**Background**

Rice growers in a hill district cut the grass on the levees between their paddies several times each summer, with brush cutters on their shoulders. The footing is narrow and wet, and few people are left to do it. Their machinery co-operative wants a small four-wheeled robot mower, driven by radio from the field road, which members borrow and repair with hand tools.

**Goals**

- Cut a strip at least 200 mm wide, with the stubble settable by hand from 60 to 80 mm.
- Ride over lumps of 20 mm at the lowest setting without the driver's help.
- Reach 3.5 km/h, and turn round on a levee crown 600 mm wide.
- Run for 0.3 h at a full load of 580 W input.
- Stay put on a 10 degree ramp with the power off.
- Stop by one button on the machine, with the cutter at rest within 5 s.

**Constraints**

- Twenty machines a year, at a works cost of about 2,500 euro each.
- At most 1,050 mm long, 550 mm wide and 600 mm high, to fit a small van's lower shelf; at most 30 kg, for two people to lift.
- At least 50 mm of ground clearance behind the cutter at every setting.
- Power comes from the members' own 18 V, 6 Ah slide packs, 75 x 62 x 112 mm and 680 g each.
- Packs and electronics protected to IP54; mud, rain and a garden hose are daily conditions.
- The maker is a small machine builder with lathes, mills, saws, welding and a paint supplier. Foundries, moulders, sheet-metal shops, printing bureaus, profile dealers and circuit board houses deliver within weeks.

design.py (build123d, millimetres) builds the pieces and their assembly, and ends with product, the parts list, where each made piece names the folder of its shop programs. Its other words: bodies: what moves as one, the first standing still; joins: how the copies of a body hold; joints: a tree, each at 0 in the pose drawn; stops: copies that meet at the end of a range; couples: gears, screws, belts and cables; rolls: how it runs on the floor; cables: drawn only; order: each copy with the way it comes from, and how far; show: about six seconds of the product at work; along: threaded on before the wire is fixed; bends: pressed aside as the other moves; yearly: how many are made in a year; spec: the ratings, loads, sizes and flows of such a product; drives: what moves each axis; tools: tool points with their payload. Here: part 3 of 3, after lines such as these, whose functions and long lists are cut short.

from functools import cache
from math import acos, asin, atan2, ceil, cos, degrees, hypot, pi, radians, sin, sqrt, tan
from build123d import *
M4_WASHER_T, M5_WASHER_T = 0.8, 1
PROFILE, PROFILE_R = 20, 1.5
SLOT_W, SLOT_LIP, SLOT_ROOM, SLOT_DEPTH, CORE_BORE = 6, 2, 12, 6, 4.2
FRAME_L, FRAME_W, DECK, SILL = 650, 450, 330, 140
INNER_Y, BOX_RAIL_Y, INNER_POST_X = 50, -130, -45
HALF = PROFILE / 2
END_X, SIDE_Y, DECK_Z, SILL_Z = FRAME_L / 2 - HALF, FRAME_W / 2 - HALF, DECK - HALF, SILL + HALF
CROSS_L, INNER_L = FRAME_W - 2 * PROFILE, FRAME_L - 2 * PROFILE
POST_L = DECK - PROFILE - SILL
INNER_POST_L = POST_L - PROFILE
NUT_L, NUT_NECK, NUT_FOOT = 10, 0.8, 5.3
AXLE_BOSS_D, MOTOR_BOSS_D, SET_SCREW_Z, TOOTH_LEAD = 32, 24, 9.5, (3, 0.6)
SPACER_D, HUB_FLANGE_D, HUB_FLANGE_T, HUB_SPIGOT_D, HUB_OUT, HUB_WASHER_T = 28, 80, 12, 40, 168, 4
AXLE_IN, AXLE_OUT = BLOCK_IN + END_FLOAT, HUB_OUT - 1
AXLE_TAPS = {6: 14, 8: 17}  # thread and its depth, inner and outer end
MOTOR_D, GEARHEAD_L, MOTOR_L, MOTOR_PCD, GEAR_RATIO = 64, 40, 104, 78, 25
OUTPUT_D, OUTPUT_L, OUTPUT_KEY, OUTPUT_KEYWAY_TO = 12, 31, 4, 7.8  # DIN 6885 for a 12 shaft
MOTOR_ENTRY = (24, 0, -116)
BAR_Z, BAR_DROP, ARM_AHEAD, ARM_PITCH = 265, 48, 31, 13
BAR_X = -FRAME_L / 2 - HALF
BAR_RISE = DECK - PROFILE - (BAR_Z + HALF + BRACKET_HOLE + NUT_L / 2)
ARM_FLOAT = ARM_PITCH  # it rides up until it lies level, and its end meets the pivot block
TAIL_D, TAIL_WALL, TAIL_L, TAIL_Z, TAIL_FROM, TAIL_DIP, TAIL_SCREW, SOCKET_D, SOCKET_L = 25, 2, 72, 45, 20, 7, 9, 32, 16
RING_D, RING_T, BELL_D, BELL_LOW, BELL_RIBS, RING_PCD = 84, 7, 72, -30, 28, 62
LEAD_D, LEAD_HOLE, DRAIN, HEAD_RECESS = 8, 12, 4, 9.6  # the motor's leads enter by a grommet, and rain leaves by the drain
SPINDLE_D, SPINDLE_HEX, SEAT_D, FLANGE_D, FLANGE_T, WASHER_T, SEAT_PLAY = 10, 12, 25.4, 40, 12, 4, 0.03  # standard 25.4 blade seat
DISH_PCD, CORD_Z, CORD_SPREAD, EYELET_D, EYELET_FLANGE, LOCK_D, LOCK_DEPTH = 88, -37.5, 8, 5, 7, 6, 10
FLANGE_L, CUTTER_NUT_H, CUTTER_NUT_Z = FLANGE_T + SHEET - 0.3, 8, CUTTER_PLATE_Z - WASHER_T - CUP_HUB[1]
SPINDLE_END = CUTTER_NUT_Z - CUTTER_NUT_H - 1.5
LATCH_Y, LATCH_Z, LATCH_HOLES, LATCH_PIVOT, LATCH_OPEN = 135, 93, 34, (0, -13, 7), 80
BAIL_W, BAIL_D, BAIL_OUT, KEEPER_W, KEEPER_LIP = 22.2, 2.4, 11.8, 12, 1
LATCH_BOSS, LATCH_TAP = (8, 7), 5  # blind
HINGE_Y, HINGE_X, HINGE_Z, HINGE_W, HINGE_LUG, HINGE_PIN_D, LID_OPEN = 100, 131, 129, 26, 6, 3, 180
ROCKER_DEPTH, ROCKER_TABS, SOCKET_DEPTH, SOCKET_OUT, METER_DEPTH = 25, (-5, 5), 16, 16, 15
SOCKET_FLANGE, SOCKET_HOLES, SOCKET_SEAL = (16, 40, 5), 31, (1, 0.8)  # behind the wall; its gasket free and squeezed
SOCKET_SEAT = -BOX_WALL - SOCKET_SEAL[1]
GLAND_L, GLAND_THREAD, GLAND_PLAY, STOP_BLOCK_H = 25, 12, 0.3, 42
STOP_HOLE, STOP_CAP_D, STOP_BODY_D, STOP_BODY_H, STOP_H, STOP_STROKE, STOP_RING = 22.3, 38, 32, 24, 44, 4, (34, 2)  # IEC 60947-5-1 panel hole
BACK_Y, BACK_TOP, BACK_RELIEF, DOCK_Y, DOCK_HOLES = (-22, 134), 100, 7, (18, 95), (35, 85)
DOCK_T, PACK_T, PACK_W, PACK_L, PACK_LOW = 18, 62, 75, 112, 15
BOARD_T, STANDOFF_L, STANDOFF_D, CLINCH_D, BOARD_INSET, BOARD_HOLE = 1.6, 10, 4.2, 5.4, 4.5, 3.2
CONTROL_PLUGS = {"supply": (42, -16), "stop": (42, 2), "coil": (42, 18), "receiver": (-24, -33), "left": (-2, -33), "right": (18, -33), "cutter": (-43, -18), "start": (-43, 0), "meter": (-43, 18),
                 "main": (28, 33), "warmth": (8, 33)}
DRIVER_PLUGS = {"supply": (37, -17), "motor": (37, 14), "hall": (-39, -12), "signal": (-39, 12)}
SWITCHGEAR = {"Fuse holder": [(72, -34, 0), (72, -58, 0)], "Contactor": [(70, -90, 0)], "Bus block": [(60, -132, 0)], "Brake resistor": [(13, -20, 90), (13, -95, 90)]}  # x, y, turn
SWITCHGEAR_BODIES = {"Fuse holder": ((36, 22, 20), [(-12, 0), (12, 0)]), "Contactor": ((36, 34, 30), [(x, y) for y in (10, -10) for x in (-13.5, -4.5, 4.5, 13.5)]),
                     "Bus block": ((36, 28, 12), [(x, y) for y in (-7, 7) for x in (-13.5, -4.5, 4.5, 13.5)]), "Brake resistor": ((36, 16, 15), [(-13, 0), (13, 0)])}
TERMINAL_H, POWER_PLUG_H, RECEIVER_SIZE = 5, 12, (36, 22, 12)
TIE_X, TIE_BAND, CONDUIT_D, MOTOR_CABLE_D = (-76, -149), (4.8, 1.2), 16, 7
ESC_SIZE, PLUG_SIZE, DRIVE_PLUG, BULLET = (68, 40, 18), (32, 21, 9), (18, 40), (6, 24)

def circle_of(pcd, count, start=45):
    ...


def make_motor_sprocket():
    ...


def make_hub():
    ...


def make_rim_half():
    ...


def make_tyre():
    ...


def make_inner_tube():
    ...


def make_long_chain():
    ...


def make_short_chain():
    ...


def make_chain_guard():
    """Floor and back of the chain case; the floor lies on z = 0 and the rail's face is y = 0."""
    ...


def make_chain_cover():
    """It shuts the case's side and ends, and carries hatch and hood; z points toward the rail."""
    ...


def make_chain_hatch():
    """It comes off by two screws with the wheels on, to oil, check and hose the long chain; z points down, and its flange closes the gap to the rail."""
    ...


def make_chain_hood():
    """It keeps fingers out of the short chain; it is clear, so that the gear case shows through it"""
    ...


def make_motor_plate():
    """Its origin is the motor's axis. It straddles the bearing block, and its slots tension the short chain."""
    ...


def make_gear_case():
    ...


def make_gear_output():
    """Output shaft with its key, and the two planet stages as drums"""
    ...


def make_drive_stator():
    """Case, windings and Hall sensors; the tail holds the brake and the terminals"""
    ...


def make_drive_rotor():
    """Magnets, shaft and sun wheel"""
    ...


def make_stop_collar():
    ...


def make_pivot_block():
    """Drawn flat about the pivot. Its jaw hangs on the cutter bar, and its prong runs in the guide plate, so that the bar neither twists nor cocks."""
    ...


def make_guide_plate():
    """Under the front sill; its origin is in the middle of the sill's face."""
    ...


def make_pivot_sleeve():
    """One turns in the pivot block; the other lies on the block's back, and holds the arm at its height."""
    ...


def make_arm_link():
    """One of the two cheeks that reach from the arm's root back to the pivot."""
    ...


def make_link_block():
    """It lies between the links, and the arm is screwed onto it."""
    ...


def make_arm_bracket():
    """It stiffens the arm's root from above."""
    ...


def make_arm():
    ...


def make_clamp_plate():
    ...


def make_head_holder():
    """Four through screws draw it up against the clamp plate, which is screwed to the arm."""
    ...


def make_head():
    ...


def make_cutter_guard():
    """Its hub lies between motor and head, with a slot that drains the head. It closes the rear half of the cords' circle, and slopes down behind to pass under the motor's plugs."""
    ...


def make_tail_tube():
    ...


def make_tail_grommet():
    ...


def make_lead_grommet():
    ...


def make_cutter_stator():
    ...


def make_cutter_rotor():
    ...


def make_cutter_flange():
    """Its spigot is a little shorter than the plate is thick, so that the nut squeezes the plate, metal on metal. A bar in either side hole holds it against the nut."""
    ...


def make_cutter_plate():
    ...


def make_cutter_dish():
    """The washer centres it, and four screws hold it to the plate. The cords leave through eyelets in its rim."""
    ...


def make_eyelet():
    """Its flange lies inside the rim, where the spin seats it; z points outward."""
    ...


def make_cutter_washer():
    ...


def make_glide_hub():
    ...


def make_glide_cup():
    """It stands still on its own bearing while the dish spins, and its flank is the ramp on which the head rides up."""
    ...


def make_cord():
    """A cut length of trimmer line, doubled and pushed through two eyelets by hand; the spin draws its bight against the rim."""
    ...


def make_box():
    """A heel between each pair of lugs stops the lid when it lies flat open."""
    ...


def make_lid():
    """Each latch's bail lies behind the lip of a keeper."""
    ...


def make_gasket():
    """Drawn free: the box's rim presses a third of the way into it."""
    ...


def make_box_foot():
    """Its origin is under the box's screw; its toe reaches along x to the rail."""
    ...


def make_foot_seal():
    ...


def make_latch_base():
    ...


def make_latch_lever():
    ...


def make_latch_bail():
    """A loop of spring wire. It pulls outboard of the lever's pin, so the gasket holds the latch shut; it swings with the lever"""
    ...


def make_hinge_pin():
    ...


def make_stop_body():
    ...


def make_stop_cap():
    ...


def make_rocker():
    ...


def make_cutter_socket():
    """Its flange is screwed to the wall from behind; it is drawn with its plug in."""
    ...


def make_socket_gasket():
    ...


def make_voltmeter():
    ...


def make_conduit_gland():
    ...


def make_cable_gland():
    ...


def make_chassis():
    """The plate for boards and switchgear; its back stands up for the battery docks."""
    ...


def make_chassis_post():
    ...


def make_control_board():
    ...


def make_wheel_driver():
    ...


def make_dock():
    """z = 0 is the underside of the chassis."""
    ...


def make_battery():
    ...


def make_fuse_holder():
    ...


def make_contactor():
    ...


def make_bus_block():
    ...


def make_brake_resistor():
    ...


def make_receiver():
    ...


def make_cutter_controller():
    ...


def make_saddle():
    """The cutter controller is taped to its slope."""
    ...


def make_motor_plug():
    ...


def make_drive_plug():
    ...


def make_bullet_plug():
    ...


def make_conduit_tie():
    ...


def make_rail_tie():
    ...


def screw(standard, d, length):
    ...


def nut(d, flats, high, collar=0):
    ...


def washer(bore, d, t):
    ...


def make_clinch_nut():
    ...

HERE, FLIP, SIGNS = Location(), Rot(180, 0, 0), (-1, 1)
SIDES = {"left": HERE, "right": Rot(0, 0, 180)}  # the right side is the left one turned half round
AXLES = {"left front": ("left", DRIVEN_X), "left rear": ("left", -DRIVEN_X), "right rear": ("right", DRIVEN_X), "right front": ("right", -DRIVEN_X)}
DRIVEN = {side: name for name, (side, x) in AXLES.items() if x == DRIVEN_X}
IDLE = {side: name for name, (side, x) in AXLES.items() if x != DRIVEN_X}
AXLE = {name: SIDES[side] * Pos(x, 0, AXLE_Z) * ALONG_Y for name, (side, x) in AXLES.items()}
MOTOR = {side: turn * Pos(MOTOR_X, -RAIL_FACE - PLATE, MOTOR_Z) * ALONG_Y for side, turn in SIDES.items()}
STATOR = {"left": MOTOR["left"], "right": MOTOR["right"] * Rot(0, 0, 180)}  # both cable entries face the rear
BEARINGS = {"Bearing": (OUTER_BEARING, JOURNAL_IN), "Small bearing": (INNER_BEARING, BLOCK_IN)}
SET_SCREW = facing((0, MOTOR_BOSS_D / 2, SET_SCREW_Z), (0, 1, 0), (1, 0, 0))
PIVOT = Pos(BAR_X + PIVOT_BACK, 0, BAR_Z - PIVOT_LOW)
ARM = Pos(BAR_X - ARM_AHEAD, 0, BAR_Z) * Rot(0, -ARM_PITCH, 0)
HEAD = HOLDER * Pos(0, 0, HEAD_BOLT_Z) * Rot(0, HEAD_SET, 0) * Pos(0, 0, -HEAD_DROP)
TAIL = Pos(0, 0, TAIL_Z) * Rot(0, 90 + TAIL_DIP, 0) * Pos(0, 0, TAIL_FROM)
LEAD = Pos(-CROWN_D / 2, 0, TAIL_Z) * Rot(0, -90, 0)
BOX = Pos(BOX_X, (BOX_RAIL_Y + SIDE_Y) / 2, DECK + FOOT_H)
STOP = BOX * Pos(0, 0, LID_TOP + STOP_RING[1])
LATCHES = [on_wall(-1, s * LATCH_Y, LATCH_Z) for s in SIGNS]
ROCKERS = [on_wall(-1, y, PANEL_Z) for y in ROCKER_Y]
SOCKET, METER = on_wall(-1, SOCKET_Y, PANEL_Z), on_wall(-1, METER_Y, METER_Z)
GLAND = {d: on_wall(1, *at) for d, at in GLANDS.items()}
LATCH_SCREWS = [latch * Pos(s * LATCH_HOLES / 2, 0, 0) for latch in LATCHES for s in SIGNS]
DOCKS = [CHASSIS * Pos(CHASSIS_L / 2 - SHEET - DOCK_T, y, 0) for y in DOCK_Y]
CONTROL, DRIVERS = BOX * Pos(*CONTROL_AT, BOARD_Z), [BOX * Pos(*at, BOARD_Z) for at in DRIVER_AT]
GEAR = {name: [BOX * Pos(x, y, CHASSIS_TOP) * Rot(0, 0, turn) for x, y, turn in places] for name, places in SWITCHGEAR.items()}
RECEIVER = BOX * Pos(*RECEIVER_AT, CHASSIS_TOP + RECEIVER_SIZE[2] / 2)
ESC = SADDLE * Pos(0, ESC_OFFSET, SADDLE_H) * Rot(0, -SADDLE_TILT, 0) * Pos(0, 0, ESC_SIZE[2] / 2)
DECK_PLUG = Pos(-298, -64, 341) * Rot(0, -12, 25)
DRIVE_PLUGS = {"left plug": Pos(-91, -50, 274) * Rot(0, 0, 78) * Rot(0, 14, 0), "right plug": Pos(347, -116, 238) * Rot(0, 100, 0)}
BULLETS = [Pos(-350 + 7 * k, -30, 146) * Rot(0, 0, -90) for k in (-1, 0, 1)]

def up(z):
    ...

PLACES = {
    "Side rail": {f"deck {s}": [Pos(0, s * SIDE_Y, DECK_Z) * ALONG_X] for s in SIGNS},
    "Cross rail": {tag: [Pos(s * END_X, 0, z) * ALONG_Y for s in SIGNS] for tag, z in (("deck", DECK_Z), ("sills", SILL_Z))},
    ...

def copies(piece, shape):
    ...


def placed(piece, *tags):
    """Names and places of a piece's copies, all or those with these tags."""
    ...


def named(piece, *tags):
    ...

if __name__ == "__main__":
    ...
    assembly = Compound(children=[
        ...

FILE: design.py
        *copies("Hub", make_hub()),  # Hub
        *copies("Rim half", make_rim_half()),  # Rim half
        *copies("Tyre", make_tyre()),  # Tyre
        *copies("Inner tube", make_inner_tube()),  # Inner tube
        *copies("Rim screw", screw("ISO7380", 6, 12)),  # Rim screw
        *copies("Rim nut", nut(6, 10, 5.2, 1.8)),  # Rim nut
        *copies("Wheel bolt", screw("ISO4017", 8, 16)),  # Wheel bolt
        *copies("Hub washer", washer(8.4, 21, HUB_WASHER_T)),  # Hub washer
        *copies("Hub screw", screw("ISO7380", 8, 20)),  # Hub screw
        *copies("Long chain", make_long_chain()),  # Long chain
        *copies("Short chain", make_short_chain()),  # Short chain
        *copies("Chain guard", make_chain_guard()),  # Chain guard
        *copies("Chain cover", make_chain_cover()),  # Chain cover
        *copies("Chain hatch", make_chain_hatch()),  # Chain hatch
        *copies("Chain hood", make_chain_hood()),  # Chain hood
        *copies("Motor plate", make_motor_plate()),  # Motor plate
        *copies("Gear case", make_gear_case()),  # Gear case
        *copies("Gear output", make_gear_output()),  # Gear output
        *copies("Drive stator", make_drive_stator()),  # Drive stator
        *copies("Drive rotor", make_drive_rotor()),  # Drive rotor
        *copies("Motor bolt", screw("ISO4762", 5, 20)),  # Motor bolt
        *copies("Motor sprocket", make_motor_sprocket()),  # Motor sprocket
        *copies("Set screw", screw("ISO4026", 4, 6)),  # Set screw
        *copies("M5 nut", nut(5, 8, 4.7, 1.5)),  # M5 nut
        *copies("Stop collar", make_stop_collar()),  # Stop collar
        *copies("Pivot block", make_pivot_block()),  # Pivot block
        *copies("Jaw screw", screw("ISO7380", 5, 16)),  # Jaw screw
        *copies("Guide plate", make_guide_plate()),  # Guide plate
        *copies("Pivot sleeve", make_pivot_sleeve()),  # Pivot sleeve
        *copies("Thrust washer", washer(10.5, 20, 2)),  # Thrust washer
        *copies("Pivot bolt", screw("ISO7380", 6, 40)),  # Pivot bolt
        *copies("Pivot nut", nut(6, 10, 5.2, 1.8)),  # Pivot nut
        *copies("Arm link", make_arm_link()),  # Arm link
        *copies("Link block", make_link_block()),  # Link block
        *copies("Arm bracket", make_arm_bracket()),  # Arm bracket
        *copies("Arm", make_arm()),  # Arm
        *copies("Arm bolt", screw("ISO7380", 5, 20)),  # Arm bolt
        *copies("Arm screw", screw("ISO7380", 5, 10)),  # Arm screw
        *copies("Clamp plate", make_clamp_plate()),  # Clamp plate
        *copies("Clamp screw", screw("ISO7380", 4, 25)),  # Clamp screw
        *copies("Clamp nut", nut(4, 7, 3.2, 1.8)),  # Clamp nut
        *copies("Head holder", make_head_holder()),  # Head holder
        *copies("Head bolt", screw("ISO4762", 5, 55)),  # Head bolt
        *copies("Head", make_head()),  # Head
        *copies("Tail tube", make_tail_tube()),  # Tail tube
        *copies("Tail grommet", make_tail_grommet()),  # Tail grommet
        *copies("Lead grommet", make_lead_grommet()),  # Lead grommet
        *copies("Cutter guard", make_cutter_guard()),  # Cutter guard
        *copies("Cutter stator", make_cutter_stator()),  # Cutter stator
        *copies("M4 washer", washer(4.3, 9, M4_WASHER_T)),  # M4 washer
        *copies("Head screw", screw("ISO4762", 4, 12)),  # Head screw
        *copies("Cutter rotor", make_cutter_rotor()),  # Cutter rotor
        *copies("Cutter flange", make_cutter_flange()),  # Cutter flange
        *copies("Cutter plate", make_cutter_plate()),  # Cutter plate
        *copies("Cutter dish", make_cutter_dish()),  # Cutter dish
        *copies("Cutter washer", make_cutter_washer()),  # Cutter washer
        *copies("Glide hub", make_glide_hub()),  # Glide hub
        *copies("Glide cup", make_glide_cup()),  # Glide cup
        *copies("Cutter nut", nut(10, 16, CUTTER_NUT_H)),  # Cutter nut
        *copies("Eyelet", make_eyelet()),  # Eyelet
        *copies("Cord", make_cord()),  # Cord
        *copies("M5 washer", washer(5.3, 10, M5_WASHER_T)),  # M5 washer
        *copies("Box foot", make_box_foot()),  # Box foot
        *copies("Foot seal", make_foot_seal()),  # Foot seal
        *copies("Box", make_box()),  # Box
        *copies("Box screw", screw("ISO7380", 5, 20)),  # Box screw
        *copies("Lid", make_lid()),  # Lid
        *copies("Gasket", make_gasket()),  # Gasket
        *copies("Latch base", make_latch_base()),  # Latch base
        *copies("Latch lever", make_latch_lever()),  # Latch lever
        *copies("Latch bail", make_latch_bail()),  # Latch bail
        *copies("Hinge pin", make_hinge_pin()),  # Hinge pin
        *copies("Stop ring", washer(STOP_HOLE, *STOP_RING)),  # Stop ring
        *copies("Stop body", make_stop_body()),  # Stop body
        *copies("Stop cap", make_stop_cap()),  # Stop cap
        *copies("Stop nut", nut(22, 28, 6)),  # Stop nut
        *copies("Main switch", make_rocker()),  # Main switch
        *copies("Start switch", make_rocker()),  # Start switch
        *copies("Cutter socket", make_cutter_socket()),  # Cutter socket
        *copies("Socket gasket", make_socket_gasket()),  # Socket gasket
        *copies("Socket screw", screw("ISO7380", 3, 8)),  # Socket screw
        *copies("Voltmeter", make_voltmeter()),  # Voltmeter
        *copies("Conduit gland", make_conduit_gland()),  # Conduit gland
        *copies("Conduit gland nut", nut(25, 32, 6)),  # Conduit gland nut
        *copies("Cable gland", make_cable_gland()),  # Cable gland
        *copies("Cable gland nut", nut(16, 22, 5)),  # Cable gland nut
        *copies("Chassis", make_chassis()),  # Chassis
        *copies("Chassis post", make_chassis_post()),  # Chassis post
        *copies("Standoff", washer(3, STANDOFF_D, STANDOFF_L)),  # Standoff
        *copies("Clinch nut", make_clinch_nut()),  # Clinch nut
        *copies("Control board", make_control_board()),  # Control board
        *copies("Wheel driver", make_wheel_driver()),  # Wheel driver
        *copies("M3 screw", screw("ISO7380", 3, 5)),  # M3 screw
        *copies("Fuse holder", make_fuse_holder()),  # Fuse holder
        *copies("Contactor", make_contactor()),  # Contactor
        *copies("Bus block", make_bus_block()),  # Bus block
        *copies("Brake resistor", make_brake_resistor()),  # Brake resistor
        *copies("M4 screw", screw("ISO7380", 4, 8)),  # M4 screw
        *copies("Receiver", make_receiver()),  # Receiver
        *copies("Battery dock", make_dock()),  # Battery dock
        *copies("Battery", make_battery()),  # Battery
        *copies("Saddle", make_saddle()),  # Saddle
        *copies("Cutter controller", make_cutter_controller()),  # Cutter controller
        *copies("Motor plug", make_motor_plug()),  # Motor plug
        *copies("Drive plug", make_drive_plug()),  # Drive plug
        *copies("Bullet plug", make_bullet_plug()),  # Bullet plug
        *copies("Conduit tie", make_conduit_tie()),  # Conduit tie
        *copies("Rail tie", make_rail_tie()),  # Rail tie
    ])

# ---------------------------------------------------------------- The product

GEARMOTOR = "brushless motor 18 V 100 W 3000 rpm with Hall sensors, spring-applied brake 0.25 N m 4 W and planetary gearbox 25:1"
BEARING, SMALL_BEARING = "sealed ball bearing 6002-2RS", "sealed ball bearing 6001-2RS"
CUTTER_MOTOR = "brushless outrunner motor 18 V 300 W 6000 rpm"
GLIDE_CUP = "free-running glide cup for brush cutters, 124 across, with sealed bearing"
LATCH, STOP_BUTTON = "stainless draw latch with spring bail, over centre", "sealed emergency stop button 22 mm, latching, 1 NC 24 V 3 A"


def spot(place, x=0, y=0, z=0):
    return [round(v, 3) for v in (place * Pos(x, y, z)).position]


def female(d, start, end, at=(0, 0), pitch=None):
    return {"male": False, "d": d, "pitch": pitch or {3: 0.5, 4: 0.7, 5: 0.8, 6: 1, 8: 1.25}[d], "from": [*at, start], "to": [*at, end]}


def tapped(d, place, depth):
    return {**female(d, 0, 0), "from": spot(place), "to": spot(place, z=-depth)}


PIECES = {
    "Side rail": {"folder": "side_rail", "material": "aluminium 6063-T6", "finish": "aluminium"},
    "Cross rail": {"folder": "cross_rail", "material": "aluminium 6063-T6", "finish": "aluminium"},
    "Inner rail": {"folder": "inner_rail", "material": "aluminium 6063-T6", "finish": "aluminium"},
    "Corner post": {"folder": "corner_post", "material": "aluminium 6063-T6", "finish": "aluminium"},
    "Inner post": {"folder": "inner_post", "material": "aluminium 6063-T6", "finish": "aluminium"},
    "Cutter bar": {"folder": "cutter_bar", "material": "aluminium 6063-T6", "finish": "aluminium"},
    "Corner bracket": {"bought": "die-cast corner bracket 2028 for 20 series profile, with locating tabs on one leg", "material": "aluminium A380", "finish": "aluminium", "grams": 14},
    "Slot nut": {"bought": "T-slot nut M5 with spring ball, slot 6", "material": "stainless steel 304", "finish": "stainless steel", "grams": 2, "threads": [female(5, -NUT_NECK, -NUT_FOOT)]},
    "Slot screw": {"bought": "ISO7380 M5x10", "finish": "stainless steel"},
    "Guard screw": {"bought": "ISO7380 M5x8", "finish": "stainless steel"},
    "Tie plate": {"folder": "tie_plate", "material": "aluminium 6061-T6", "finish": "aluminium"},
    "Bearing block": {"folder": "bearing_block", "material": "aluminium 6061-T6", "finish": "aluminium"},
    "Block screw": {"bought": "ISO4762 M5x12", "finish": "stainless steel"},
    "Bearing outer ring": {"bought": BEARING, "material": "bearing steel 100Cr6", "finish": "steel", "grams": 21},
    "Bearing inner ring": {"bought": BEARING, "material": "bearing steel 100Cr6", "finish": "steel", "grams": 9},
    "Small bearing outer ring": {"bought": SMALL_BEARING, "material": "bearing steel 100Cr6", "finish": "steel", "grams": 15},
    "Small bearing inner ring": {"bought": SMALL_BEARING, "material": "bearing steel 100Cr6", "finish": "steel", "grams": 7},
    "Axle": {"folder": "axle", "material": "steel C45", "finish": "zinc steel", "threads": [female(6, AXLE_IN, AXLE_IN + AXLE_TAPS[6]), female(8, AXLE_OUT, AXLE_OUT - AXLE_TAPS[8])]},
    "Axle key": {"bought": "parallel key DIN 6885 A 5x5x63", "material": "steel C45", "finish": "steel", "grams": 12},
    "Axle washer": {"bought": "large washer ISO 7093 M6", "material": "stainless steel 304", "finish": "stainless steel", "grams": 3},
    "Axle screw": {"bought": "ISO7380 M6x12", "finish": "stainless steel"},
    "Axle sprocket": {"bought": "sprocket ANSI 35, 18 hardened teeth, finished bore 15 with keyway", "material": "steel C45", "finish": "blackened steel", "grams": 118},
    "Axle spacer": {"folder": "axle_spacer", "material": "aluminium 6061-T6", "finish": "aluminium"},
    "Hub": {"folder": "hub", "material": "aluminium 6061-T6", "finish": "aluminium"},
    "Rim half": {"bought": "half of a pressed 4 inch split rim, sold with its tyre and tube", "material": "steel DC01", "finish": "chrome", "grams": 205},
    "Tyre": {"bought": "pneumatic tyre 4.10/3.50-4, ribbed tread", "material": "rubber NR", "finish": "black rubber", "grams": 850},

    "Inner tube": {"bought": "inner tube 4.10/3.50-4 with valve", "material": "rubber", "finish": "black rubber", "grams": 160},
    "Rim screw": {"bought": "ISO7380 M6x12", "finish": "stainless steel"},
    "Rim nut": {"bought": "ISO7040 M6", "finish": "stainless steel"},
    "Wheel bolt": {"bought": "ISO4017 M8x16", "finish": "stainless steel"},
    "Hub washer": {"bought": "thick washer DIN 7349 M8", "material": "stainless steel 304", "finish": "stainless steel", "grams": 9},
    "Hub screw": {"bought": "ISO7380 M8x20", "finish": "stainless steel"},
    "Long chain": {"bought": "roller chain ANSI 35, 78 links", "material": "steel C45", "finish": "blackened steel", "grams": 245},
    "Short chain": {"bought": "roller chain ANSI 35, 36 links", "material": "steel C45", "finish": "blackened steel", "grams": 115},
    "Chain guard": {"folder": "chain_guard", "material": "aluminium 5052-H32", "finish": "black paint"},
    "Chain cover": {"folder": "chain_cover", "material": "aluminium 5052-H32", "finish": "black paint"},
    "Chain hatch": {"folder": "chain_hatch", "material": "aluminium 5052-H32", "finish": "black paint"},
    "Chain hood": {"folder": "chain_hood", "material": "PC", "finish": "clear"},
    "Motor plate": {"folder": "motor_plate", "material": "aluminium 6061-T6", "finish": "dark grey paint"},
    "Gear case": {"bought": GEARMOTOR, "material": "aluminium A380", "finish": "aluminium", "grams": 420},
    "Gear output": {"bought": GEARMOTOR, "material": "steel C45", "finish": "steel", "grams": 420},
    "Drive stator": {"bought": GEARMOTOR, "material": "steel DC01", "finish": "black paint", "grams": 850},
    "Drive rotor": {"bought": GEARMOTOR, "material": "steel C45", "finish": "steel", "grams": 310},
    "Motor bolt": {"bought": "ISO4762 M5x20", "finish": "stainless steel"},
    "Motor sprocket": {"bought": "sprocket ANSI 35, 12 hardened teeth, finished bore 12 with keyway", "material": "steel C45", "finish": "blackened steel", "grams": 53,
                       "threads": [tapped(4, SET_SCREW, (MOTOR_BOSS_D - OUTPUT_D) / 2)]},
    "Set screw": {"bought": "ISO4026 M4x6", "finish": "stainless steel"},
    "M5 nut": {"bought": "ISO7040 M5", "finish": "stainless steel"},
    "Stop collar": {"folder": "stop_collar", "material": "aluminium 6061-T6", "finish": "aluminium"},
    "Pivot block": {"folder": "pivot_block", "material": "aluminium 6061-T6", "finish": "aluminium"},
    "Jaw screw": {"bought": "ISO7380 M5x16", "finish": "stainless steel"},
    "Guide plate": {"folder": "guide_plate", "material": "aluminium 6061-T6", "finish": "aluminium"},
    "Pivot sleeve": {"folder": "pivot_sleeve", "material": "phosphor bronze", "finish": "bronze"},
    "Thrust washer": {"bought": "NYLON M10"},
    "Pivot bolt": {"bought": "ISO7380 M6x40", "finish": "stainless steel"},
    "Pivot nut": {"bought": "ISO7040 M6", "finish": "stainless steel"},
    "Arm link": {"folder": "arm_link", "material": "aluminium 6061-T6", "finish": "black paint"},
    "Link block": {"folder": "link_block", "material": "aluminium 6061-T6", "finish": "black paint"},
    "Arm bracket": {"folder": "arm_bracket", "material": "aluminium 5052-H32", "finish": "aluminium"},
    "Arm": {"folder": "arm", "material": "aluminium 6061-T6", "finish": "aluminium"},
    "Arm bolt": {"bought": "ISO7380 M5x20", "finish": "stainless steel"},
    "Arm screw": {"bought": "ISO7380 M5x10", "finish": "stainless steel"},
    "Clamp plate": {"folder": "clamp_plate", "material": "stainless steel 304", "finish": "stainless steel"},
    "Clamp screw": {"bought": "ISO7380 M4x25", "finish": "stainless steel"},
    "Clamp nut": {"bought": "ISO10511 M4", "finish": "stainless steel"},
    "Head holder": {"folder": "head_holder", "material": "PA12", "finish": "black plastic"},
    "Head bolt": {"bought": "ISO4762 M5x55", "finish": "stainless steel"},
    "Head": {"folder": "head", "material": "PA12", "finish": "black plastic"},
    "Tail tube": {"folder": "tail_tube", "material": "aluminium 6061-T6", "finish": "black paint"},
    "Tail grommet": {"bought": "split grommet for a 21 mm bore", "material": "rubber EPDM", "finish": "black rubber", "grams": 3},
    "Lead grommet": {"bought": "split grommet for a 12 mm hole", "material": "rubber EPDM", "finish": "black rubber", "grams": 1},
    "Cutter guard": {"folder": "cutter_guard", "material": "aluminium 5052-H32", "finish": "black paint"},
    "Cutter stator": {"bought": CUTTER_MOTOR, "material": "aluminium 6061-T6", "finish": "#e08a1e paint", "grams": 290, "threads": [female(4, 0, -RING_T, at) for at in circle_of(RING_PCD, 4)]},
    "M4 washer": {"bought": "ISO7089 M4", "finish": "stainless steel"},
    "Head screw": {"bought": "ISO4762 M4x12", "finish": "stainless steel"},
    "Cutter rotor": {"bought": CUTTER_MOTOR, "material": "steel C45", "finish": "black paint", "grams": 230, "threads": [{**female(SPINDLE_D, CUTTER_NUT_Z + 3, SPINDLE_END, pitch=1.25), "male": True}]},
    "Cutter flange": {"folder": "cutter_flange", "material": "aluminium 6061-T6", "finish": "aluminium"},
    "Cutter plate": {"folder": "cutter_plate", "material": "stainless steel 304", "finish": "stainless steel"},
    "Cutter dish": {"folder": "cutter_dish", "material": "acetal (POM)", "finish": "#5fb5b5 plastic"},
    "Cutter washer": {"folder": "cutter_washer", "material": "aluminium 6061-T6", "finish": "aluminium"},
    "Glide hub": {"bought": GLIDE_CUP, "material": "bearing steel 100Cr6", "finish": "steel", "grams": 20},
    "Glide cup": {"bought": GLIDE_CUP, "material": "PA6", "finish": "black plastic", "grams": 100},
    "Cutter nut": {"bought": "all-metal locknut M10x1.25, left-hand", "material": "steel C45", "finish": "zinc steel", "grams": 10, "threads": [female(10, 0, CUTTER_NUT_H, pitch=1.25)]},
    "Eyelet": {"bought": "eyelet 5x5 for 2.4 mm trimmer line", "material": "brass C260", "finish": "brass", "grams": 1},
    "Cord": {"bought": "nylon trimmer line 2.4 mm, cut to 140", "material": "PA6", "finish": "#d8d8c0 plastic", "grams": 1, "flexible": True},
    "M5 washer": {"bought": "ISO7089 M5", "finish": "stainless steel"},
    "Box foot": {"folder": "box_foot", "material": "aluminium 6061-T6", "finish": "aluminium"},
    "Foot seal": {"bought": "ORING 8x2", "material": "rubber EPDM"},
    "Box": {"bought": "body of a stock hinged enclosure IP65 235x325x150, with its holes cut to order", "material": "ABS", "finish": "#d4d4d8 plastic", "grams": 660,
            "threads": [tapped(3, place, LATCH_TAP) for place in LATCH_SCREWS]},
    "Box screw": {"bought": "ISO7380 M5x20", "finish": "stainless steel"},
    "Lid": {"bought": "clear lid of the stock enclosure, with its hole cut to order", "material": "PC", "finish": "clear", "grams": 380},
    "Gasket": {"bought": "foam gasket of the stock enclosure", "material": "foam", "finish": "dark grey foam", "grams": 3},
    "Latch base": {"bought": LATCH, "material": "stainless steel 304", "finish": "stainless steel", "grams": 11},
    "Latch lever": {"bought": LATCH, "material": "stainless steel 304", "finish": "stainless steel", "grams": 18},
    "Latch bail": {"bought": LATCH, "material": "stainless spring steel 301", "finish": "stainless steel", "grams": 4, "flexible": True},
    "Hinge pin": {"bought": "ISO2338 3x26", "finish": "stainless steel"},
    "Stop ring": {"bought": "sealing ring for a 22 mm stop button", "material": "PA6", "finish": "#e0d020 plastic", "grams": 1},
    "Stop body": {"bought": STOP_BUTTON, "material": "PA6", "finish": "black plastic", "grams": 38, "threads": [{**female(22, 0, -14, pitch=1.5), "male": True}]},
    "Stop cap": {"bought": STOP_BUTTON, "material": "PA6", "finish": "#d8201a plastic", "grams": 14},
    "Stop nut": {"bought": "ring nut M22x1.5", "material": "PA6", "finish": "black plastic", "grams": 3, "threads": [female(22, 0, 6, pitch=1.5)]},
    "Main switch": {"bought": "sealed rocker switch on-off, 24 V 10 A, snap-in 22x28", "material": "PA6", "finish": "black plastic", "grams": 16},
    "Start switch": {"bought": "sealed rocker switch on-off, 24 V 10 A, snap-in 22x28", "material": "PA6", "finish": "black plastic", "grams": 16},
    "Cutter socket": {"bought": "sealed keyed flange socket and its plug, 2 x 45 A and 2 signal pins", "material": "PA6", "finish": "black plastic", "grams": 22,
                      "threads": [female(3, SOCKET_SEAT, SOCKET_SEAT - SOCKET_FLANGE[2], (0, s * SOCKET_HOLES / 2)) for s in SIGNS]},
    "Socket gasket": {"bought": "flat gasket of the flange socket", "material": "rubber EPDM", "finish": "black rubber", "grams": 1},
    "Socket screw": {"bought": "ISO7380 M3x8", "finish": "stainless steel"},
    "Voltmeter": {"bought": "sealed panel voltmeter with two readings, 30 V 0.3 W, snap-in 45.5x26.5", "material": "ABS", "finish": "black plastic", "grams": 20},
    "Conduit gland": {"bought": "conduit gland M25x1.5 for 16 mm conduit", "material": "PA6", "finish": "black plastic", "grams": 17, "threads": [{**female(25, 0, -GLAND_THREAD, pitch=1.5), "male": True}]},
    "Conduit gland nut": {"bought": "gland locknut M25x1.5", "material": "PA6", "finish": "black plastic", "grams": 3, "threads": [female(25, 0, 6, pitch=1.5)]},
    "Cable gland": {"bought": "cable gland M16x1.5, long thread", "material": "PA6", "finish": "black plastic", "grams": 8, "threads": [{**female(16, 0, -GLAND_THREAD, pitch=1.5), "male": True}]},
    "Cable gland nut": {"bought": "gland locknut M16x1.5", "material": "PA6", "finish": "black plastic", "grams": 2, "threads": [female(16, 0, 5, pitch=1.5)]},
    "Chassis": {"folder": "chassis", "material": "aluminium 5052-H32", "finish": "aluminium"},
    "Chassis post": {"folder": "chassis_post", "material": "aluminium 6061-T6", "finish": "aluminium"},
    "Standoff": {"bought": "STANDOFF M3x10"},
    "Clinch nut": {"bought": "CLINCH M4"},
    "Control board": {"folder": "control_board", "material": "FR4", "finish": "green"},
    "Wheel driver": {"folder": "wheel_driver", "material": "FR4", "finish": "green"},
    "M3 screw": {"bought": "ISO7380 M3x5", "finish": "stainless steel"},
    "Fuse holder": {"bought": "fuse holder with 30 A strip fuse, 32 V", "material": "PA6", "finish": "black plastic", "grams": 35},
    "Contactor": {"bought": "two-pole changeover contactor 2 x 40 A 24 V DC, coil 18 V 2 W", "material": "PA6", "finish": "black plastic", "grams": 90},
    "Bus block": {"bought": "two-pole distribution block 60 A", "material": "PA6", "finish": "black plastic", "grams": 45},
    "Brake resistor": {"bought": "aluminium-clad resistor 0.5 ohm, 25 W and 600 J in 5 s", "material": "aluminium 6063-T6", "finish": "aluminium", "grams": 25},
    "M4 screw": {"bought": "ISO7380 M4x8", "finish": "stainless steel"},
    "Receiver": {"bought": "radio receiver 2.4 GHz, 5 V 0.3 W, with failsafe and tape pad", "material": "ABS", "finish": "black plastic", "grams": 12},
    "Battery dock": {"bought": "dock for 18 V slide pack, 40 A", "material": "ABS", "finish": "black plastic", "grams": 85, "threads": [{**female(4, 0, 0), "from": [DOCK_T, 0, z], "to": [DOCK_T - 8, 0, z]} for z in DOCK_HOLES]},
    "Battery": {"bought": "lithium-ion battery pack 18 V 6 Ah with protection and thermistor", "material": "ABS", "finish": "#1f8f55 plastic", "grams": 680},
    "Saddle": {"folder": "saddle", "material": "PA12", "finish": "black plastic"},
    "Cutter controller": {"bought": "sensorless brushless speed controller 18 V 40 A with brake, sealed, with tape pad", "material": "PVC", "finish": "#f0c820 plastic", "grams": 60},
    "Motor plug": {"bought": "keyed in-line plug pair MR60, 3 x 30 A", "material": "PA6", "finish": "#e8901e plastic", "grams": 12},
    "Drive plug": {"bought": "sealed keyed in-line motor plug pair IP66, 3 x 25 A and 7 signal pins", "material": "PA6", "finish": "#e8901e plastic", "grams": 24},
    "Bullet plug": {"bought": "sleeved 4 mm bullet plug pair, 40 A", "material": "brass C360", "finish": "brass", "grams": 3},
    "Conduit tie": {"bought": "cable tie 4.8x200", "material": "PA6", "finish": "black plastic", "grams": 1, "flexible": True},
    "Rail tie": {"bought": "cable tie 4.8x120", "material": "PA6", "finish": "black plastic", "grams": 1, "flexible": True},
}


def one(piece, tag):
    return named(piece, tag)[0]


def many(pieces, *tags):
    return [name for piece in pieces for name in named(piece, *tags)]


def way(place, x=0, y=0, z=1):
    """A direction of a place, in the product's frame."""
    return [round(v, 6) for v in (place * Pos(x, y, z)).position - place.position]


WHEEL_PIECES = ["Axle", "Axle key", "Axle washer", "Axle screw", "Bearing inner ring", "Small bearing inner ring", "Axle sprocket", "Axle spacer", "Hub", "Rim half", "Tyre", "Inner tube",
                "Rim screw", "Rim nut", "Wheel bolt", "Hub washer", "Hub screw"]
BODIES = {
    "frame": named("Side rail"),
    **{f"{name} wheel": many(WHEEL_PIECES, name) for name in AXLES},
    **{f"{side} output": many(["Gear output", "Motor sprocket", "Set screw"], side) for side in SIDES},
    **{f"{side} rotor": named("Drive rotor", side) for side in SIDES},
    "carriage": many(PLACES, "bar", "bar clamps", "pivot"),
    "arm": many(PLACES, "arm", "head"),
    "cutter": many(PLACES, "cutter"),
    "glide cup": named("Glide cup"),
    "lid": many(PLACES, "lid"),
    "stop cap": named("Stop cap"),
    **{f"latch {k}": [f"Latch lever-{k}", f"Latch bail-{k}"] for k in (1, 2)}}

JOINTS = [
    *[{"name": f"{name} wheel", "type": "hinge", "on": "frame", "moves": f"{name} wheel", "at": spot(a, z=INNER_Y), "axis": [0, -1, 0]} for name, a in AXLE.items()],
    *[{"name": f"{side} {part}", "type": "hinge", "on": "frame", "moves": f"{side} {part}", "at": spot(m, z=z), "axis": [0, -1, 0]} for side, m in MOTOR.items() for part, z in (("output", 0), ("rotor", -GEARHEAD_L))],
    {"name": "cutter height", "type": "slide", "on": "frame", "moves": "carriage", "at": [BAR_X, 0, BAR_Z], "axis": [0, 0, 1], "range": [-BAR_DROP, BAR_RISE], "holds_by": [one("Slot nut", "bar clamps"), "Corner post-1"]},
    {"name": "arm float", "type": "hinge", "on": "carriage", "moves": "arm", "at": spot(PIVOT), "axis": [0, 1, 0], "range": [0, ARM_FLOAT], "holds_by": "load"},
    {"name": "spindle", "type": "hinge", "on": "arm", "moves": "cutter", "at": spot(HEAD), "axis": way(HEAD)},
    {"name": "glide cup", "type": "hinge", "on": "cutter", "moves": "glide cup", "at": spot(HEAD, z=CUTTER_NUT_Z), "axis": way(HEAD)},
    *[{"name": f"latch {k}", "type": "hinge", "on": "frame", "moves": f"latch {k}", "at": spot(BOX * latch, *LATCH_PIVOT), "axis": [0, -1, 0], "range": [0, LATCH_OPEN], "holds_by": [f"Latch bail-{k}", "Lid-1"]}
      for k, latch in enumerate(LATCHES, 1)],
    {"name": "lid", "type": "hinge", "on": "frame", "moves": "lid", "at": spot(BOX, HINGE_X, 0, HINGE_Z), "axis": [0, 1, 0], "range": [0, LID_OPEN], "holds_by": "hand", "after": {"latch 1": LATCH_OPEN, "latch 2": LATCH_OPEN}},
    {"name": "stop button", "type": "slide", "on": "lid", "moves": "stop cap", "at": spot(STOP), "axis": [0, 0, -1], "range": [0, STOP_STROKE], "holds_by": ["Stop body-1", "Stop cap-1"]}]

STOPS = [
    {"joint": "cutter height", "at": -BAR_DROP, "between": ["Cutter bar-1", "Stop collar-1"]},
    {"joint": "cutter height", "at": BAR_RISE, "between": [one("Slot nut", "bar clamps"), "Side rail-1"]},
    {"joint": "arm float", "at": 0, "between": ["Pivot sleeve-2", "Pivot block-1"]},
    {"joint": "arm float", "at": ARM_FLOAT, "between": ["Arm-1", "Pivot block-1"]},
    {"joint": "lid", "at": LID_OPEN, "between": ["Lid-1", "Box-1"]},
    {"joint": "stop button", "at": STOP_STROKE, "between": ["Stop cap-1", "Stop body-1"]}]

COUPLES = [couple for side in SIDES for couple in (
    {"follows": f"{IDLE[side]} wheel", "drive": f"{DRIVEN[side]} wheel", "between": [one("Axle sprocket", IDLE[side]), one("Axle sprocket", DRIVEN[side])], "belt": one("Long chain", side)},
    {"follows": f"{side} output", "drive": f"{DRIVEN[side]} wheel", "between": [one("Motor sprocket", side), named("Axle sprocket", DRIVEN[side])[1]], "belt": one("Short chain", side)},
    {"follows": f"{side} rotor", "drive": f"{side} output", "ratio": GEAR_RATIO, "between": [one("Drive rotor", side), one("Gear output", side)], "unit": True})]

JOINS = [
    *[[ring, one("Axle", name), "press"] for name in AXLES for ring in many(["Bearing inner ring", "Small bearing inner ring"], name)],
    *[[eyelet, "Cutter dish-1", "press"] for eyelet in named("Eyelet")],
    *[[named("Cord")[k // 2], eyelet, "linked"] for k, eyelet in enumerate(named("Eyelet"))],
    *[[pin, "Box-1", "press"] for pin in named("Hinge pin")],
    *[[part, "Chassis-1", "press"] for part in many(["Standoff", "Clinch nut"], "chassis")],
    *[[nut, one("Chain cover", side), "press"] for side in SIDES for nut in named("Clinch nut", side)],
    *[[part, "Box-1", "snap"] for part in many(PLACES, "panel")],
    *[[pack, dock, "snap"] for pack, dock in zip(named("Battery"), named("Battery dock"))],
    ["Tail grommet-1", "Tail tube-1", "press"], ["Lead grommet-1", "Head-1", "press"], ["Gasket-1", "Lid-1", "glue"],
    ["Receiver-1", "Chassis-1", "glue"], ["Cutter controller-1", "Saddle-1", "glue"],  # foam tape
    ["Conduit tie-1", "Side rail-1", "tie"], ["Rail tie-1", "Side rail-2", "tie"]]

# ---------------------------------------------------------------- Order of assembly


def put(names, direction, travel=40):
    return {"put": names, "from": list(direction), "travel": travel}


def fit(piece, *tags, travel=30, along=(0, 0, 1)):
    """Each copy comes in along a direction of its own place; those that come the same way share a step."""
    ways = {}
    for name, place in placed(piece, *tags):
        ways.setdefault(tuple(way(place, *along)), []).append(name)
    return [put(names, direction, travel) for direction, names in ways.items()]


def group(name, steps, direction, travel=40):
    return [{"group": name, "steps": steps}, put([f"@{name}"], direction, travel)]


def loaded(name, place, length):
    """A profile, and the nuts that are slid into it from its end."""
    inside = lambda p: max(abs(p.X), abs(p.Y)) < HALF and abs(p.Z) < length / 2
    nuts = [n for n, seat in placed("Slot nut") if inside((place.inverse() * seat * up(-SLOT_LIP)).position)]
    return [{"put": [name]}, put(nuts, way(place), length)]


def rails(piece, length, tag, direction, travel=40):
    return [step for name, place in placed(piece, tag) for step in group(f"{name} with nuts", loaded(name, place, length), direction, travel)]


def bracketed(tag):
    return [*fit("Corner bracket", tag, along=(1, 0, 0), travel=10), *fit("Slot screw", tag)]


def deck_rail(tag):
    """An inner rail gets its brackets on the bench, where a driver reaches them, and is then screwed to the cross rails."""
    screws = placed("Slot screw", tag)
    bench = [*loaded(*placed("Inner rail", tag)[0], INNER_L), put(named("Corner bracket", tag), (0, 1, 0)), put([name for name, _ in screws[1::2]], (0, 1, 0))]
    return [*group(tag, bench, (0, 0, 1)), *[put([name], way(place), 30) for name, place in screws[::2]]]


def axle_unit(name):
    """Each bearing is pressed on by its inner ring, and slides into its seat."""
    out, inward = way(AXLE[name]), way(AXLE[name], z=-1)
    outer, inner = [many([f"{bearing} outer ring", f"{bearing} inner ring"], name) for bearing in BEARINGS]
    axle = [{"put": named("Axle", name)}, put(outer, inward, 70), *fit("Axle key", name, along=(1, 0, 0))]
    return [{"put": named("Bearing block", name)}, *group(f"{name} axle", axle, out, 70), put(inner, inward, 15), *fit("Axle washer", name), *fit("Axle screw", name),
            *[put([copy], out, 100) for copy in many(["Axle sprocket", "Axle spacer"], name)]]


def lower_rail(side):
    """One side's rail with its axles. The idle block's screws are eased from below once the chain is on, to tension it."""
    steps = loaded(*placed("Inner rail", side)[0], INNER_L)
    for name in (DRIVEN[side], IDLE[side]):
        steps += [*group(f"{name} axle unit", axle_unit(name), (0, 0, -1), 60), *fit("Block screw", f"{name} block")]
    return [*group(f"{side} rail", steps, (0, 0, -1), 80), *bracketed(side)]


def drive(side):
    out = way(MOTOR[side])
    motor = [{"put": many(["Gear case", "Gear output", "Drive stator", "Drive rotor"], side)}, put(named("Motor sprocket", side), out), *fit("Set screw", side)]
    cover = [{"put": named("Chain cover", side)}, *fit("Clinch nut", side, travel=10), *fit("Chain hood", side, travel=50, along=(0, 0, -1)), *fit("M4 screw", f"{side} hood")]
    return [put(named("Motor plate", side), (0, 0, 1), 220), *fit("Slot screw", f"{side} motor"), *group(f"{side} gearmotor", motor, out, 300), *fit("Motor bolt", side), *fit("M5 nut", side, travel=12),
            put(named("Chain guard", side), (0, 0, -1), 80), *fit("M5 washer", f"{side} guard"), *fit("Guard screw", f"{side} guard"),
            *[{"put": named(chain, side), "in_place": "opened"} for chain in ("Long chain", "Short chain")], *group(f"{side} cover", cover, out, 110), *fit("M4 screw", side),
            put(named("Chain hatch", side), (0, 0, 1), 30), *fit("M4 screw", f"{side} hatch", travel=20)]


def wheel(name):
    out, (inner, outer) = way(AXLE[name]), named("Rim half", name)
    tyre = [{"put": named("Tyre", name)}, {"put": named("Inner tube", name), "in_place": "threaded"}]  # it is tucked in limp
    rim = [{"put": [inner]}, *group(f"{name} tyre", tyre, out, 100), put([outer], out, 60), *fit("Rim screw", name), *fit("Rim nut", name)]
    steps = [{"put": named("Hub", name)}, *group(f"{name} rim", rim, out, 100), *fit("Wheel bolt", name)]
    return [*group(f"{name} wheel", steps, out, 100), *fit("Hub washer", name), *fit("Hub screw", name)]


def fit_latches():
    """Each bail is hooked over its keeper from above."""
    return [{"put": [f"Latch {part}-{k}" for part in ("base", "lever", "bail")], "path": [way(BOX * latch, y=2 * KEEPER_LIP, z=0), [-40, 0, 0]]} for k, latch in enumerate(LATCHES, 1)]


def each(*pieces):
    return [step for piece in pieces for step in fit(piece)]


DOWNWARD, UPWARD, FORWARD, LEFTWARD = (0, 0, -1), (0, 0, 1), (-1, 0, 0), (0, -1, 0)
LINK = [{"put": ["Pivot block-1"]}, put(["Pivot sleeve-1"], LEFTWARD), *each("Thrust washer"), put(["Arm link-1"], (0, 1, 0)), put(["Pivot sleeve-2", "Link block-1"], LEFTWARD), put(["Arm link-2"], LEFTWARD),
        *fit("Pivot bolt", travel=50), *each("Pivot nut")]
DISH = [{"put": ["Cutter dish-1"]}, *fit("Eyelet", travel=10, along=(0, 0, -1))]
CUTTER = [{"put": ["Head-1"]}, *each("Tail tube", "Tail grommet", "Lead grommet"), *fit("M3 screw", "head"), put(["Cutter guard-1"], way(HEAD, z=-1)), put(["Cutter stator-1", "Cutter rotor-1"], way(HEAD, z=-1)), *fit("M4 washer", travel=70), *each("Head screw"),
          put(["Cutter flange-1"], way(HEAD, z=-1), 50), put(["Cutter plate-1"], way(HEAD, z=-1)), *group("dish", DISH, way(HEAD, z=-1), 50), *each("Cutter washer"), *fit("M4 screw", "cutter"),
          put(["Glide hub-1", "Glide cup-1"], way(HEAD, z=-1)), *each("Cutter nut"), *[{"put": [cord], "in_place": "threaded"} for cord in named("Cord")],
          *group("holder", [{"put": ["Head holder-1"]}, *each("Clamp nut")], way(ARM)), *fit("M5 washer", "head"), *fit("Head bolt", travel=60), *fit("M5 nut", "head")]
ELECTRICS = [{"put": ["Chassis-1"]}, put(named("Standoff"), DOWNWARD), *fit("Clinch nut", "chassis"), *each("Control board", "Wheel driver"), *fit("M3 screw", "boards"), *each(*SWITCHGEAR), *fit("M4 screw", "switchgear"),
             *each("Receiver"), put(named("Battery dock"), FORWARD), *fit("M4 screw", "docks")]
LID = [{"put": ["Lid-1"]}, put(["Gasket-1"], DOWNWARD), *each("Stop ring"), put(["Stop body-1", "Stop cap-1"], UPWARD, 50), put(["Stop nut-1"], DOWNWARD, 50)]
ORDER = [
    *loaded(*placed("Side rail")[0], FRAME_L), *rails("Cross rail", CROSS_L, "deck", UPWARD), *bracketed("deck -1"), *rails("Side rail", FRAME_L, "deck 1", UPWARD), *bracketed("deck 1"),
    *deck_rail(f"rail {-INNER_Y}"), *deck_rail(f"rail {INNER_Y}"),
    *rails("Corner post", POST_L, "posts", DOWNWARD), *bracketed("posts"), *rails("Cross rail", CROSS_L, "sills", DOWNWARD), *bracketed("sills"),
    *each("Stop collar"), *fit("Slot screw", "stops"), *group("carriage", [*loaded(*placed("Cutter bar")[0], FRAME_W), *bracketed("bar")], FORWARD), *fit("Slot screw", "bar clamps"),
    *group("link", LINK, (1, 0, 0), 150), *each("Jaw screw", "Guide plate"), *fit("Slot screw", "guide"),
    *[step for side in SIDES for step in lower_rail(side)], *each("Tie plate"), *fit("Slot screw", "ties"),
    *[step for side in SIDES for step in (*rails("Inner post", INNER_POST_L, side, way(MOTOR[side])), *bracketed(f"{side} post"))],
    *[step for side in SIDES for step in drive(side)], *deck_rail(f"rail {BOX_RAIL_Y}"), *[step for name in AXLES for step in wheel(name)],
    *each("Arm", "Arm bracket", "Arm bolt", "Clamp plate", "Arm screw"), *group("cutter", CUTTER, way(ARM, z=-1), 20), *each("Clamp screw"),
    *each("Box foot"), *fit("Slot screw", "feet"), *each("Foot seal", "Box", "Chassis post"), *group("electrics", ELECTRICS, UPWARD, 140), *each("Box screw"),
    {"group": "socket", "steps": [{"put": ["Cutter socket-1"]}, *each("Socket gasket")]}, {"put": ["@socket"], "path": [way(BOX * SOCKET, z=-25), [0, 0, 130]]},
    *each("Socket screw", "Main switch", "Start switch", "Voltmeter", "Conduit gland", "Cable gland"),
    *[{"put": [name], "path": [[-12, 0, 0], [0, 0, 130]]} for name in ("Conduit gland nut-1", "Cable gland nut-1")], put(named("Battery"), UPWARD, 120),
    *group("lid", LID, UPWARD, 60), *each("Hinge pin"), *fit_latches(), *fit("M3 screw", "latches"),
    *each("Saddle"), *fit("Slot screw", "saddle"), *each("Cutter controller"), put(named("Motor plug"), UPWARD), put(named("Bullet plug"), LEFTWARD, 15),
    put(named("Drive plug"), (1, 0, 0), 20), *[{"put": [tie], "in_place": "tied"} for tie in ("Conduit tie-1", "Rail tie-1")]]

# ---------------------------------------------------------------- Cables
# Wheel rail, 18 V, 14 A rated and 28 A peak: pack 1 > 30 A fuse > first pole of the contactor > bus block. Braking energy goes back the same way.
# Cutter rail, 18 V, 18 A rated and 30 A peak: pack 2 > 30 A fuse > second pole of the contactor > cutter socket. Both packs' minus goes straight to the bus block.
# Logic rail, 18 V, 0.8 A: wheel fuse > control board's 1.5 A fuse > main switch > 5 V for the processor, gyro and receiver. It stays on when the stop button is pressed.
# Armed line, 18 V, 0.6 A: logic rail > stop button's closed contact > the board's transistor, which opens when the radio is lost > contactor coil, and both wheel drivers by their signal plugs.
# Brakes, 18 V, 0.2 A each, and the drivers' gate supplies hang on the armed line alone: when it drops the bridges open and the springs brake, whatever the motors generate.
# At rest each pole of the contactor lays 0.5 ohm across its rail: one takes the wheels' 15 J, the other the cutter's 125 J, which stops it in about 3 s.
# Wheel motors, 7 A rated and 14 A peak each: bus block > wheel driver with its 15 A fuse > three phases, five Hall wires and two for the brake > sealed plug; left through the conduit, right through the cable.
# Cutter motor: cutter socket > cutter controller > plug on the deck > three wires > bullet plugs > the motor's leads, through tail tube and head; 2.5 mm2 a phase all the way.
# Signals: receiver, start switch, both packs' voltages and thermistors > control board > both wheel drivers, the cutter socket and the voltmeter.
# Heat: about 34 W at full load, 26 of them in the packs, for the 20 minutes of a charge. There is no fan; the control board eases off when a pack passes 50 C.

RED, BLACK, WHITE, GREY = "#b02020 plastic", "black plastic", "white plastic", "grey plastic"
POWER_D, DRIVER_D, PHASE_D, SIGNAL_D, CUTTER_CABLE_D = 4, 3, 3.5, 2, 9


def cable(d, finish, *points):
    return {"d": d, "finish": finish, "through": [list(p) for p in points]}


def at(place, point, heading=None, body="frame"):
    return (body, spot(place, *point), way(place, *heading)) if heading else (body, spot(place, *point))


def free(*points, body="frame"):
    return [(body, list(p)) for p in points]


def boxed(*points, body="frame"):
    return [at(BOX, p, body=body) for p in points]


def leaves(place, point):
    return at(place, point, (0, 0, 1))


def lands(place, point):
    return at(place, point, (0, 0, -1))


def terminal(name, k, copy=0):
    size, terminals = SWITCHGEAR_BODIES[name]
    return GEAR[name][copy], (*terminals[k], size[2] + TERMINAL_H)


def control(name, shift=0):
    return CONTROL, (CONTROL_PLUGS[name][0], CONTROL_PLUGS[name][1] + shift, BOARD_T)


def driver(k, name, shift=0):
    return DRIVERS[k], (DRIVER_PLUGS[name][0], DRIVER_PLUGS[name][1] + shift, BOARD_T + POWER_PLUG_H * (name == "motor"))


def arch(d, finish, start, end, rise=0):
    """A lead from one upright terminal to another, in an even bow."""
    a, b = Vector(spot(start[0], *start[1])), Vector(spot(end[0], *end[1]))
    top = (a + b) / 2
    top.Z = max(a.Z, b.Z) + rise + min(hypot((b - a).X, (b - a).Y) / 2, 35)
    return cable(d, finish, leaves(*start), ("frame", list(top)), lands(*end))


def tab(place, depth, y=0):
    return at(BOX * place, (0, y, -depth), (0, 0, 1))


def dock_lead(k, pole):
    return leaves(DOCKS[k], (14, -22 - 8 * pole, BACK_TOP))


def entry(d, z=-GLAND_THREAD - 2):
    return at(BOX * GLAND[d], (0, 0, z), (0, 0, 1))


def plug_end(place, x, y=0, into=1, body="frame"):
    return at(place, (x, y, 0), (-into if x > 0 else into, 0, 0), body)


INSIDE = [
    cable(POWER_D, RED, dock_lead(0, 0), *boxed((103, -14, 132), (94, -32, 112)), lands(*terminal("Fuse holder", 1))),
    cable(POWER_D, RED, dock_lead(1, 0), *boxed((104, 52, 138), (104, -10, 140), (92, -52, 112)), lands(*terminal("Fuse holder", 1, 1))),
    cable(POWER_D, BLACK, dock_lead(0, 1), *boxed((104, -24, 126), (96, -95, 98)), lands(*terminal("Bus block", 3))),
    cable(POWER_D, BLACK, dock_lead(1, 1), *boxed((109, 48, 131), (109, -20, 133), (82, -100, 108)), lands(*terminal("Bus block", 2))),
    *[arch(POWER_D, RED, terminal("Fuse holder", 0, k), terminal("Contactor", 2 + k), 8) for k in (0, 1)],
    arch(POWER_D, RED, terminal("Contactor", 6), terminal("Bus block", 7), 4),
    *[arch(DRIVER_D, RED, terminal("Contactor", 1 + 4 * k), terminal("Brake resistor", k, k), 4) for k in (0, 1)],
    *[arch(DRIVER_D, BLACK, terminal("Brake resistor", 1 - k, k), terminal("Bus block", 1 - k), 16 - 12 * k) for k in (0, 1)],
    *[arch(DRIVER_D, colour, terminal("Bus block", first + k), driver(k, "supply", shift), 10) for k in (0, 1) for colour, first, shift in ((RED, 4, -3.6), (BLACK, 0, 3.6))],
    *[cable(POWER_D, colour, leaves(*start), *boxed((35, -118 - y, 80), (-40, -75, 70 + y)), tab(SOCKET, SOCKET_DEPTH, y)) for colour, start, y in ((RED, terminal("Contactor", 7), 6), (BLACK, terminal("Bus block", 2), -6))],
    *[cable(DRIVER_D, RED, leaves(*terminal("Fuse holder", 0, k)), *boxed((38, -32 - 16 * k, 70), (12 - 6 * k, 4, 76), (-2, 48 + 10 * k, 62)), lands(*control("supply", 10 * k - 5))) for k in (0, 1)],
    cable(DRIVER_D, BLACK, leaves(*terminal("Bus block", 1)), *boxed((35, -100, 70), (10, -20, 70), (2, 55, 62)), lands(*control("supply"))),
    *[cable(SIGNAL_D, RED, leaves(*control("main", y / 4)), *boxed((-28, 108, 64 + y / 2), (-58, 58, 62 + y)), tab(ROCKERS[0], ROCKER_DEPTH, y)) for y in ROCKER_TABS],
    *[cable(SIGNAL_D, WHITE, dock_lead(k, -6), *boxed(*points, (66, 146, 106 - 3 * k), (-4, 138, 70 - 3 * k)), lands(*control("warmth", k - 0.5)))
      for k, points in enumerate(([(103, 66, 126), (100, 126, 126)], [(95, 134, 122)]))],
    *[cable(SIGNAL_D, colour, leaves(*terminal("Contactor", k)), *boxed((40, -70, 80 + k), (14, -10, 82 + k), (4, 85, 64 + k)), lands(*control("coil", 0.6 * k - 1.2))) for colour, k in ((RED, 4), (BLACK, 0))],
    *[cable(SIGNAL_D, RED, at(STOP, (s * 4, -7, 4 - STOP_BLOCK_H), (0, -1, 0), "lid"), *boxed((25, -48 + 2 * s, 130), (80, -62 + 2 * s, 142), body="lid"),  # the loop lets the lid swing open
            *boxed((100, -105, 134 + 2 * s), (102, -138 + 2 * s, 118), (88, -116, 104 + 2 * s), (62, -72 + 2 * s, 94), (18, -30, 90 + 2 * s), (8, 70, 72 + 2 * s)), lands(*control("stop", 2 * s))) for s in SIGNS],
    arch(DRIVER_D, GREY, (RECEIVER, (-8, 0, RECEIVER_SIZE[2] / 2)), control("receiver")),
    *[arch(DRIVER_D, GREY, control(side), driver(k, "signal"), 6 + 6 * k) for k, side in enumerate(SIDES)],
    cable(DRIVER_D, GREY, leaves(*control("cutter")), *boxed((-76, 50, 82), (-62, -10, 84), (-72, -50, 62)), tab(SOCKET, SOCKET_DEPTH)),
    *[cable(SIGNAL_D, colour, leaves(*control("start", y / 4)), *boxed((-72, 70, 88 + y / 4), (-60, 20, 78 + y / 2), (-72, -2, 60 + y)), tab(ROCKERS[1], ROCKER_DEPTH, y)) for colour, y in zip((BLACK, WHITE), ROCKER_TABS)],
    *[cable(SIGNAL_D, colour, leaves(*control("meter", s)), *boxed((-68, 80, 96), (-52, -30, 92), (-66, -92, 50 + 3 * s)), tab(METER, METER_DEPTH, 4 + 3 * s)) for colour, s in ((RED, 1), (WHITE, 0), (BLACK, -1))],
    *[cable(d, BLACK, leaves(*driver(k, plug)), *boxed(*points), entry(gland), entry(gland, 6)) for k, gland, plug, d, points in (
        (0, 25, "motor", 5, [(8, -14, 64), (58, -44, 62)]), (0, 25, "hall", DRIVER_D, [(-60, -32, 52), (10, -40, 52), (60, -50, 52)]),
        (1, 16, "motor", 5, [(10, -94, 64), (55, -113, 58)]), (1, 16, "hall", DRIVER_D, [(-60, -110, 52), (10, -112, 56), (58, -116, 53)]))]]

OUTSIDE = [
    cable(CONDUIT_D, "black rubber", at(BOX * GLAND[25], (0, 0, 8), (0, 0, 1)), at(BOX * GLAND[25], (0, 0, GLAND_L + 5), (0, 0, 1)),
          *free((225, -30, 396), (295, -82, 384), (330, -165, 356), (300, -244, 320), (228, -256, 274), (130, -240, 260), (18, -226, 284)),
          at(HERE, (TIE_X[0], -SIDE_Y, DECK - PROFILE - CONDUIT_D / 2), (-1, 0, 0)), *free((-126, -160, 297)), plug_end(DRIVE_PLUGS["left plug"], -DRIVE_PLUG[1] / 2)),
    cable(MOTOR_CABLE_D, "black rubber", plug_end(DRIVE_PLUGS["left plug"], DRIVE_PLUG[1] / 2, into=-1), *free((-94, 32, 242)), at(STATOR["left"], MOTOR_ENTRY, (-1, 0, 0))),
    cable(MOTOR_CABLE_D, "black rubber", entry(16, 6), at(BOX * GLAND[16], (0, 0, GLAND_L + 5), (0, 0, 1)), *free((270, -73, 360), (330, -92, 340)), plug_end(DRIVE_PLUGS["right plug"], -DRIVE_PLUG[1] / 2)),
    cable(MOTOR_CABLE_D, "black rubber", plug_end(DRIVE_PLUGS["right plug"], DRIVE_PLUG[1] / 2, into=-1), *free((314, -106, 174), (266, -78, 192)), at(STATOR["right"], MOTOR_ENTRY, (-1, 0, 0))),
    *[cable(d, colour, at(BOX * SOCKET, (0, y, SOCKET_OUT), (0, 0, 1)), at(ESC, (ESC_SIZE[0] / 2, y, 0), (-1, 0, 0))) for d, colour, y in ((POWER_D, RED, -6), (POWER_D, BLACK, 6), (SIGNAL_D, WHITE, 0))],
    cable(CUTTER_CABLE_D, "black rubber", at(ESC, (-ESC_SIZE[0] / 2, 0, 0), (-1, 0, 0)), *free((-260, -47, 337), (-283, -82, 336), (-252, -117, 336), (-218, -86, 342), (-246, -54, 351)),
          plug_end(DECK_PLUG, PLUG_SIZE[0] / 2)),
    *[wire for k, colour in ((-1, RED), (0, WHITE), (1, BLACK)) for wire in (
        cable(PHASE_D, colour, plug_end(DECK_PLUG, -PLUG_SIZE[0] / 2, -6 * k, -1), *free((-342 + 4 * k, -92, 322), (-355 + 4 * k, -112, 268), (-351 + 4 * k, -90, 203), (-349 + 5 * k, -66, 162)),
              plug_end(BULLETS[k + 1], BULLET[1] / 2, body="arm")),
        cable(PHASE_D, colour, plug_end(BULLETS[k + 1], -BULLET[1] / 2, into=-1, body="arm"), *free((-350 + 6 * k, 2, 162), body="arm"),
              at(HEAD * TAIL, (0, PHASE_D * k, TAIL_L), (0, 0, -1), "arm"), at(HEAD * TAIL, (0, PHASE_D * k, 10), (0, 0, -1), "arm"), at(HEAD, (0, 2 * k, TAIL_Z), (-1, 0, 0), "arm")))],
    cable(LEAD_D, "black rubber", at(HEAD, (0, 0, TAIL_Z), (-1, 0, 0), "arm"), at(HEAD * LEAD, (0, 0, 4), (0, 0, 1), "arm"), at(HEAD, (-62, 0, 21), (0, 0, -1), "arm"),
          at(HEAD, (-RING_D / 2, 0, -RING_T / 2), (1, 0, 0), "arm"))]  # the motor's three leads in one sleeve
CABLES = INSIDE + OUTSIDE

product = {
    "name": "Levee mower",
    "yearly": 20,
    "pieces": PIECES,
    "bodies": BODIES,
    "joins": JOINS,
    "joints": JOINTS,
    "stops": STOPS,
    "couples": COUPLES,
    "bends": [[bail, "Lid-1"] for bail in named("Latch bail")],
    "rolls": {"along": [-1, 0, 0], "wheels": [[f"{name} wheel", one("Tyre", name)] for name in AXLES]},
    # Each side: 0.32 N m at 3000 rpm through 25 x 1.5 at 85% gives 10 N m at 80 rpm, 3.9 km/h. The spindle takes its motor's 300 W at 6000 rpm directly.
    # Each brake holds 9 N m at the wheels; standing on 10 degrees asks 2.8.
    "drives": [*[{"joint": f"{DRIVEN[side]} wheel", "by": [one("Drive stator", side), one("Drive rotor", side)], "rated": 10, "peak": 20, "speed": 480, "brake": True} for side in SIDES],
               {"joint": "spindle", "by": ["Cutter stator-1", "Cutter rotor-1"], "rated": 0.45, "peak": 0.8, "speed": 36000}],
    "tools": [{"on": "Cutter dish-1", "at": spot(HEAD, z=CORD_Z), "payload_kg": 0}],
    "cables": CABLES,
    "order": ORDER,
    "show": [{"move": {"cutter height": -35, "spindle": 720, "glide cup": -720}, "seconds": 1},
             {"move": {"roll": 450, "spindle": 4320, "glide cup": -4320}, "seconds": 2, "steady": True},
             {"move": {"roll": 600, "spindle": 5760, "glide cup": -5760, "arm float": 11}, "seconds": 0.8, "steady": True},
             {"move": {"roll": 750, "spindle": 7200, "glide cup": -7200, "arm float": 0}, "seconds": 0.8, "steady": True},
             {"move": {"roll": 0, "spindle": 7920, "glide cup": -7920, "cutter height": 0}, "seconds": 1.6}],
    "spec": {"grams": 27000, "volts": 18, "watts": 580, "ip": 54, "run_hours": 0.3},
}
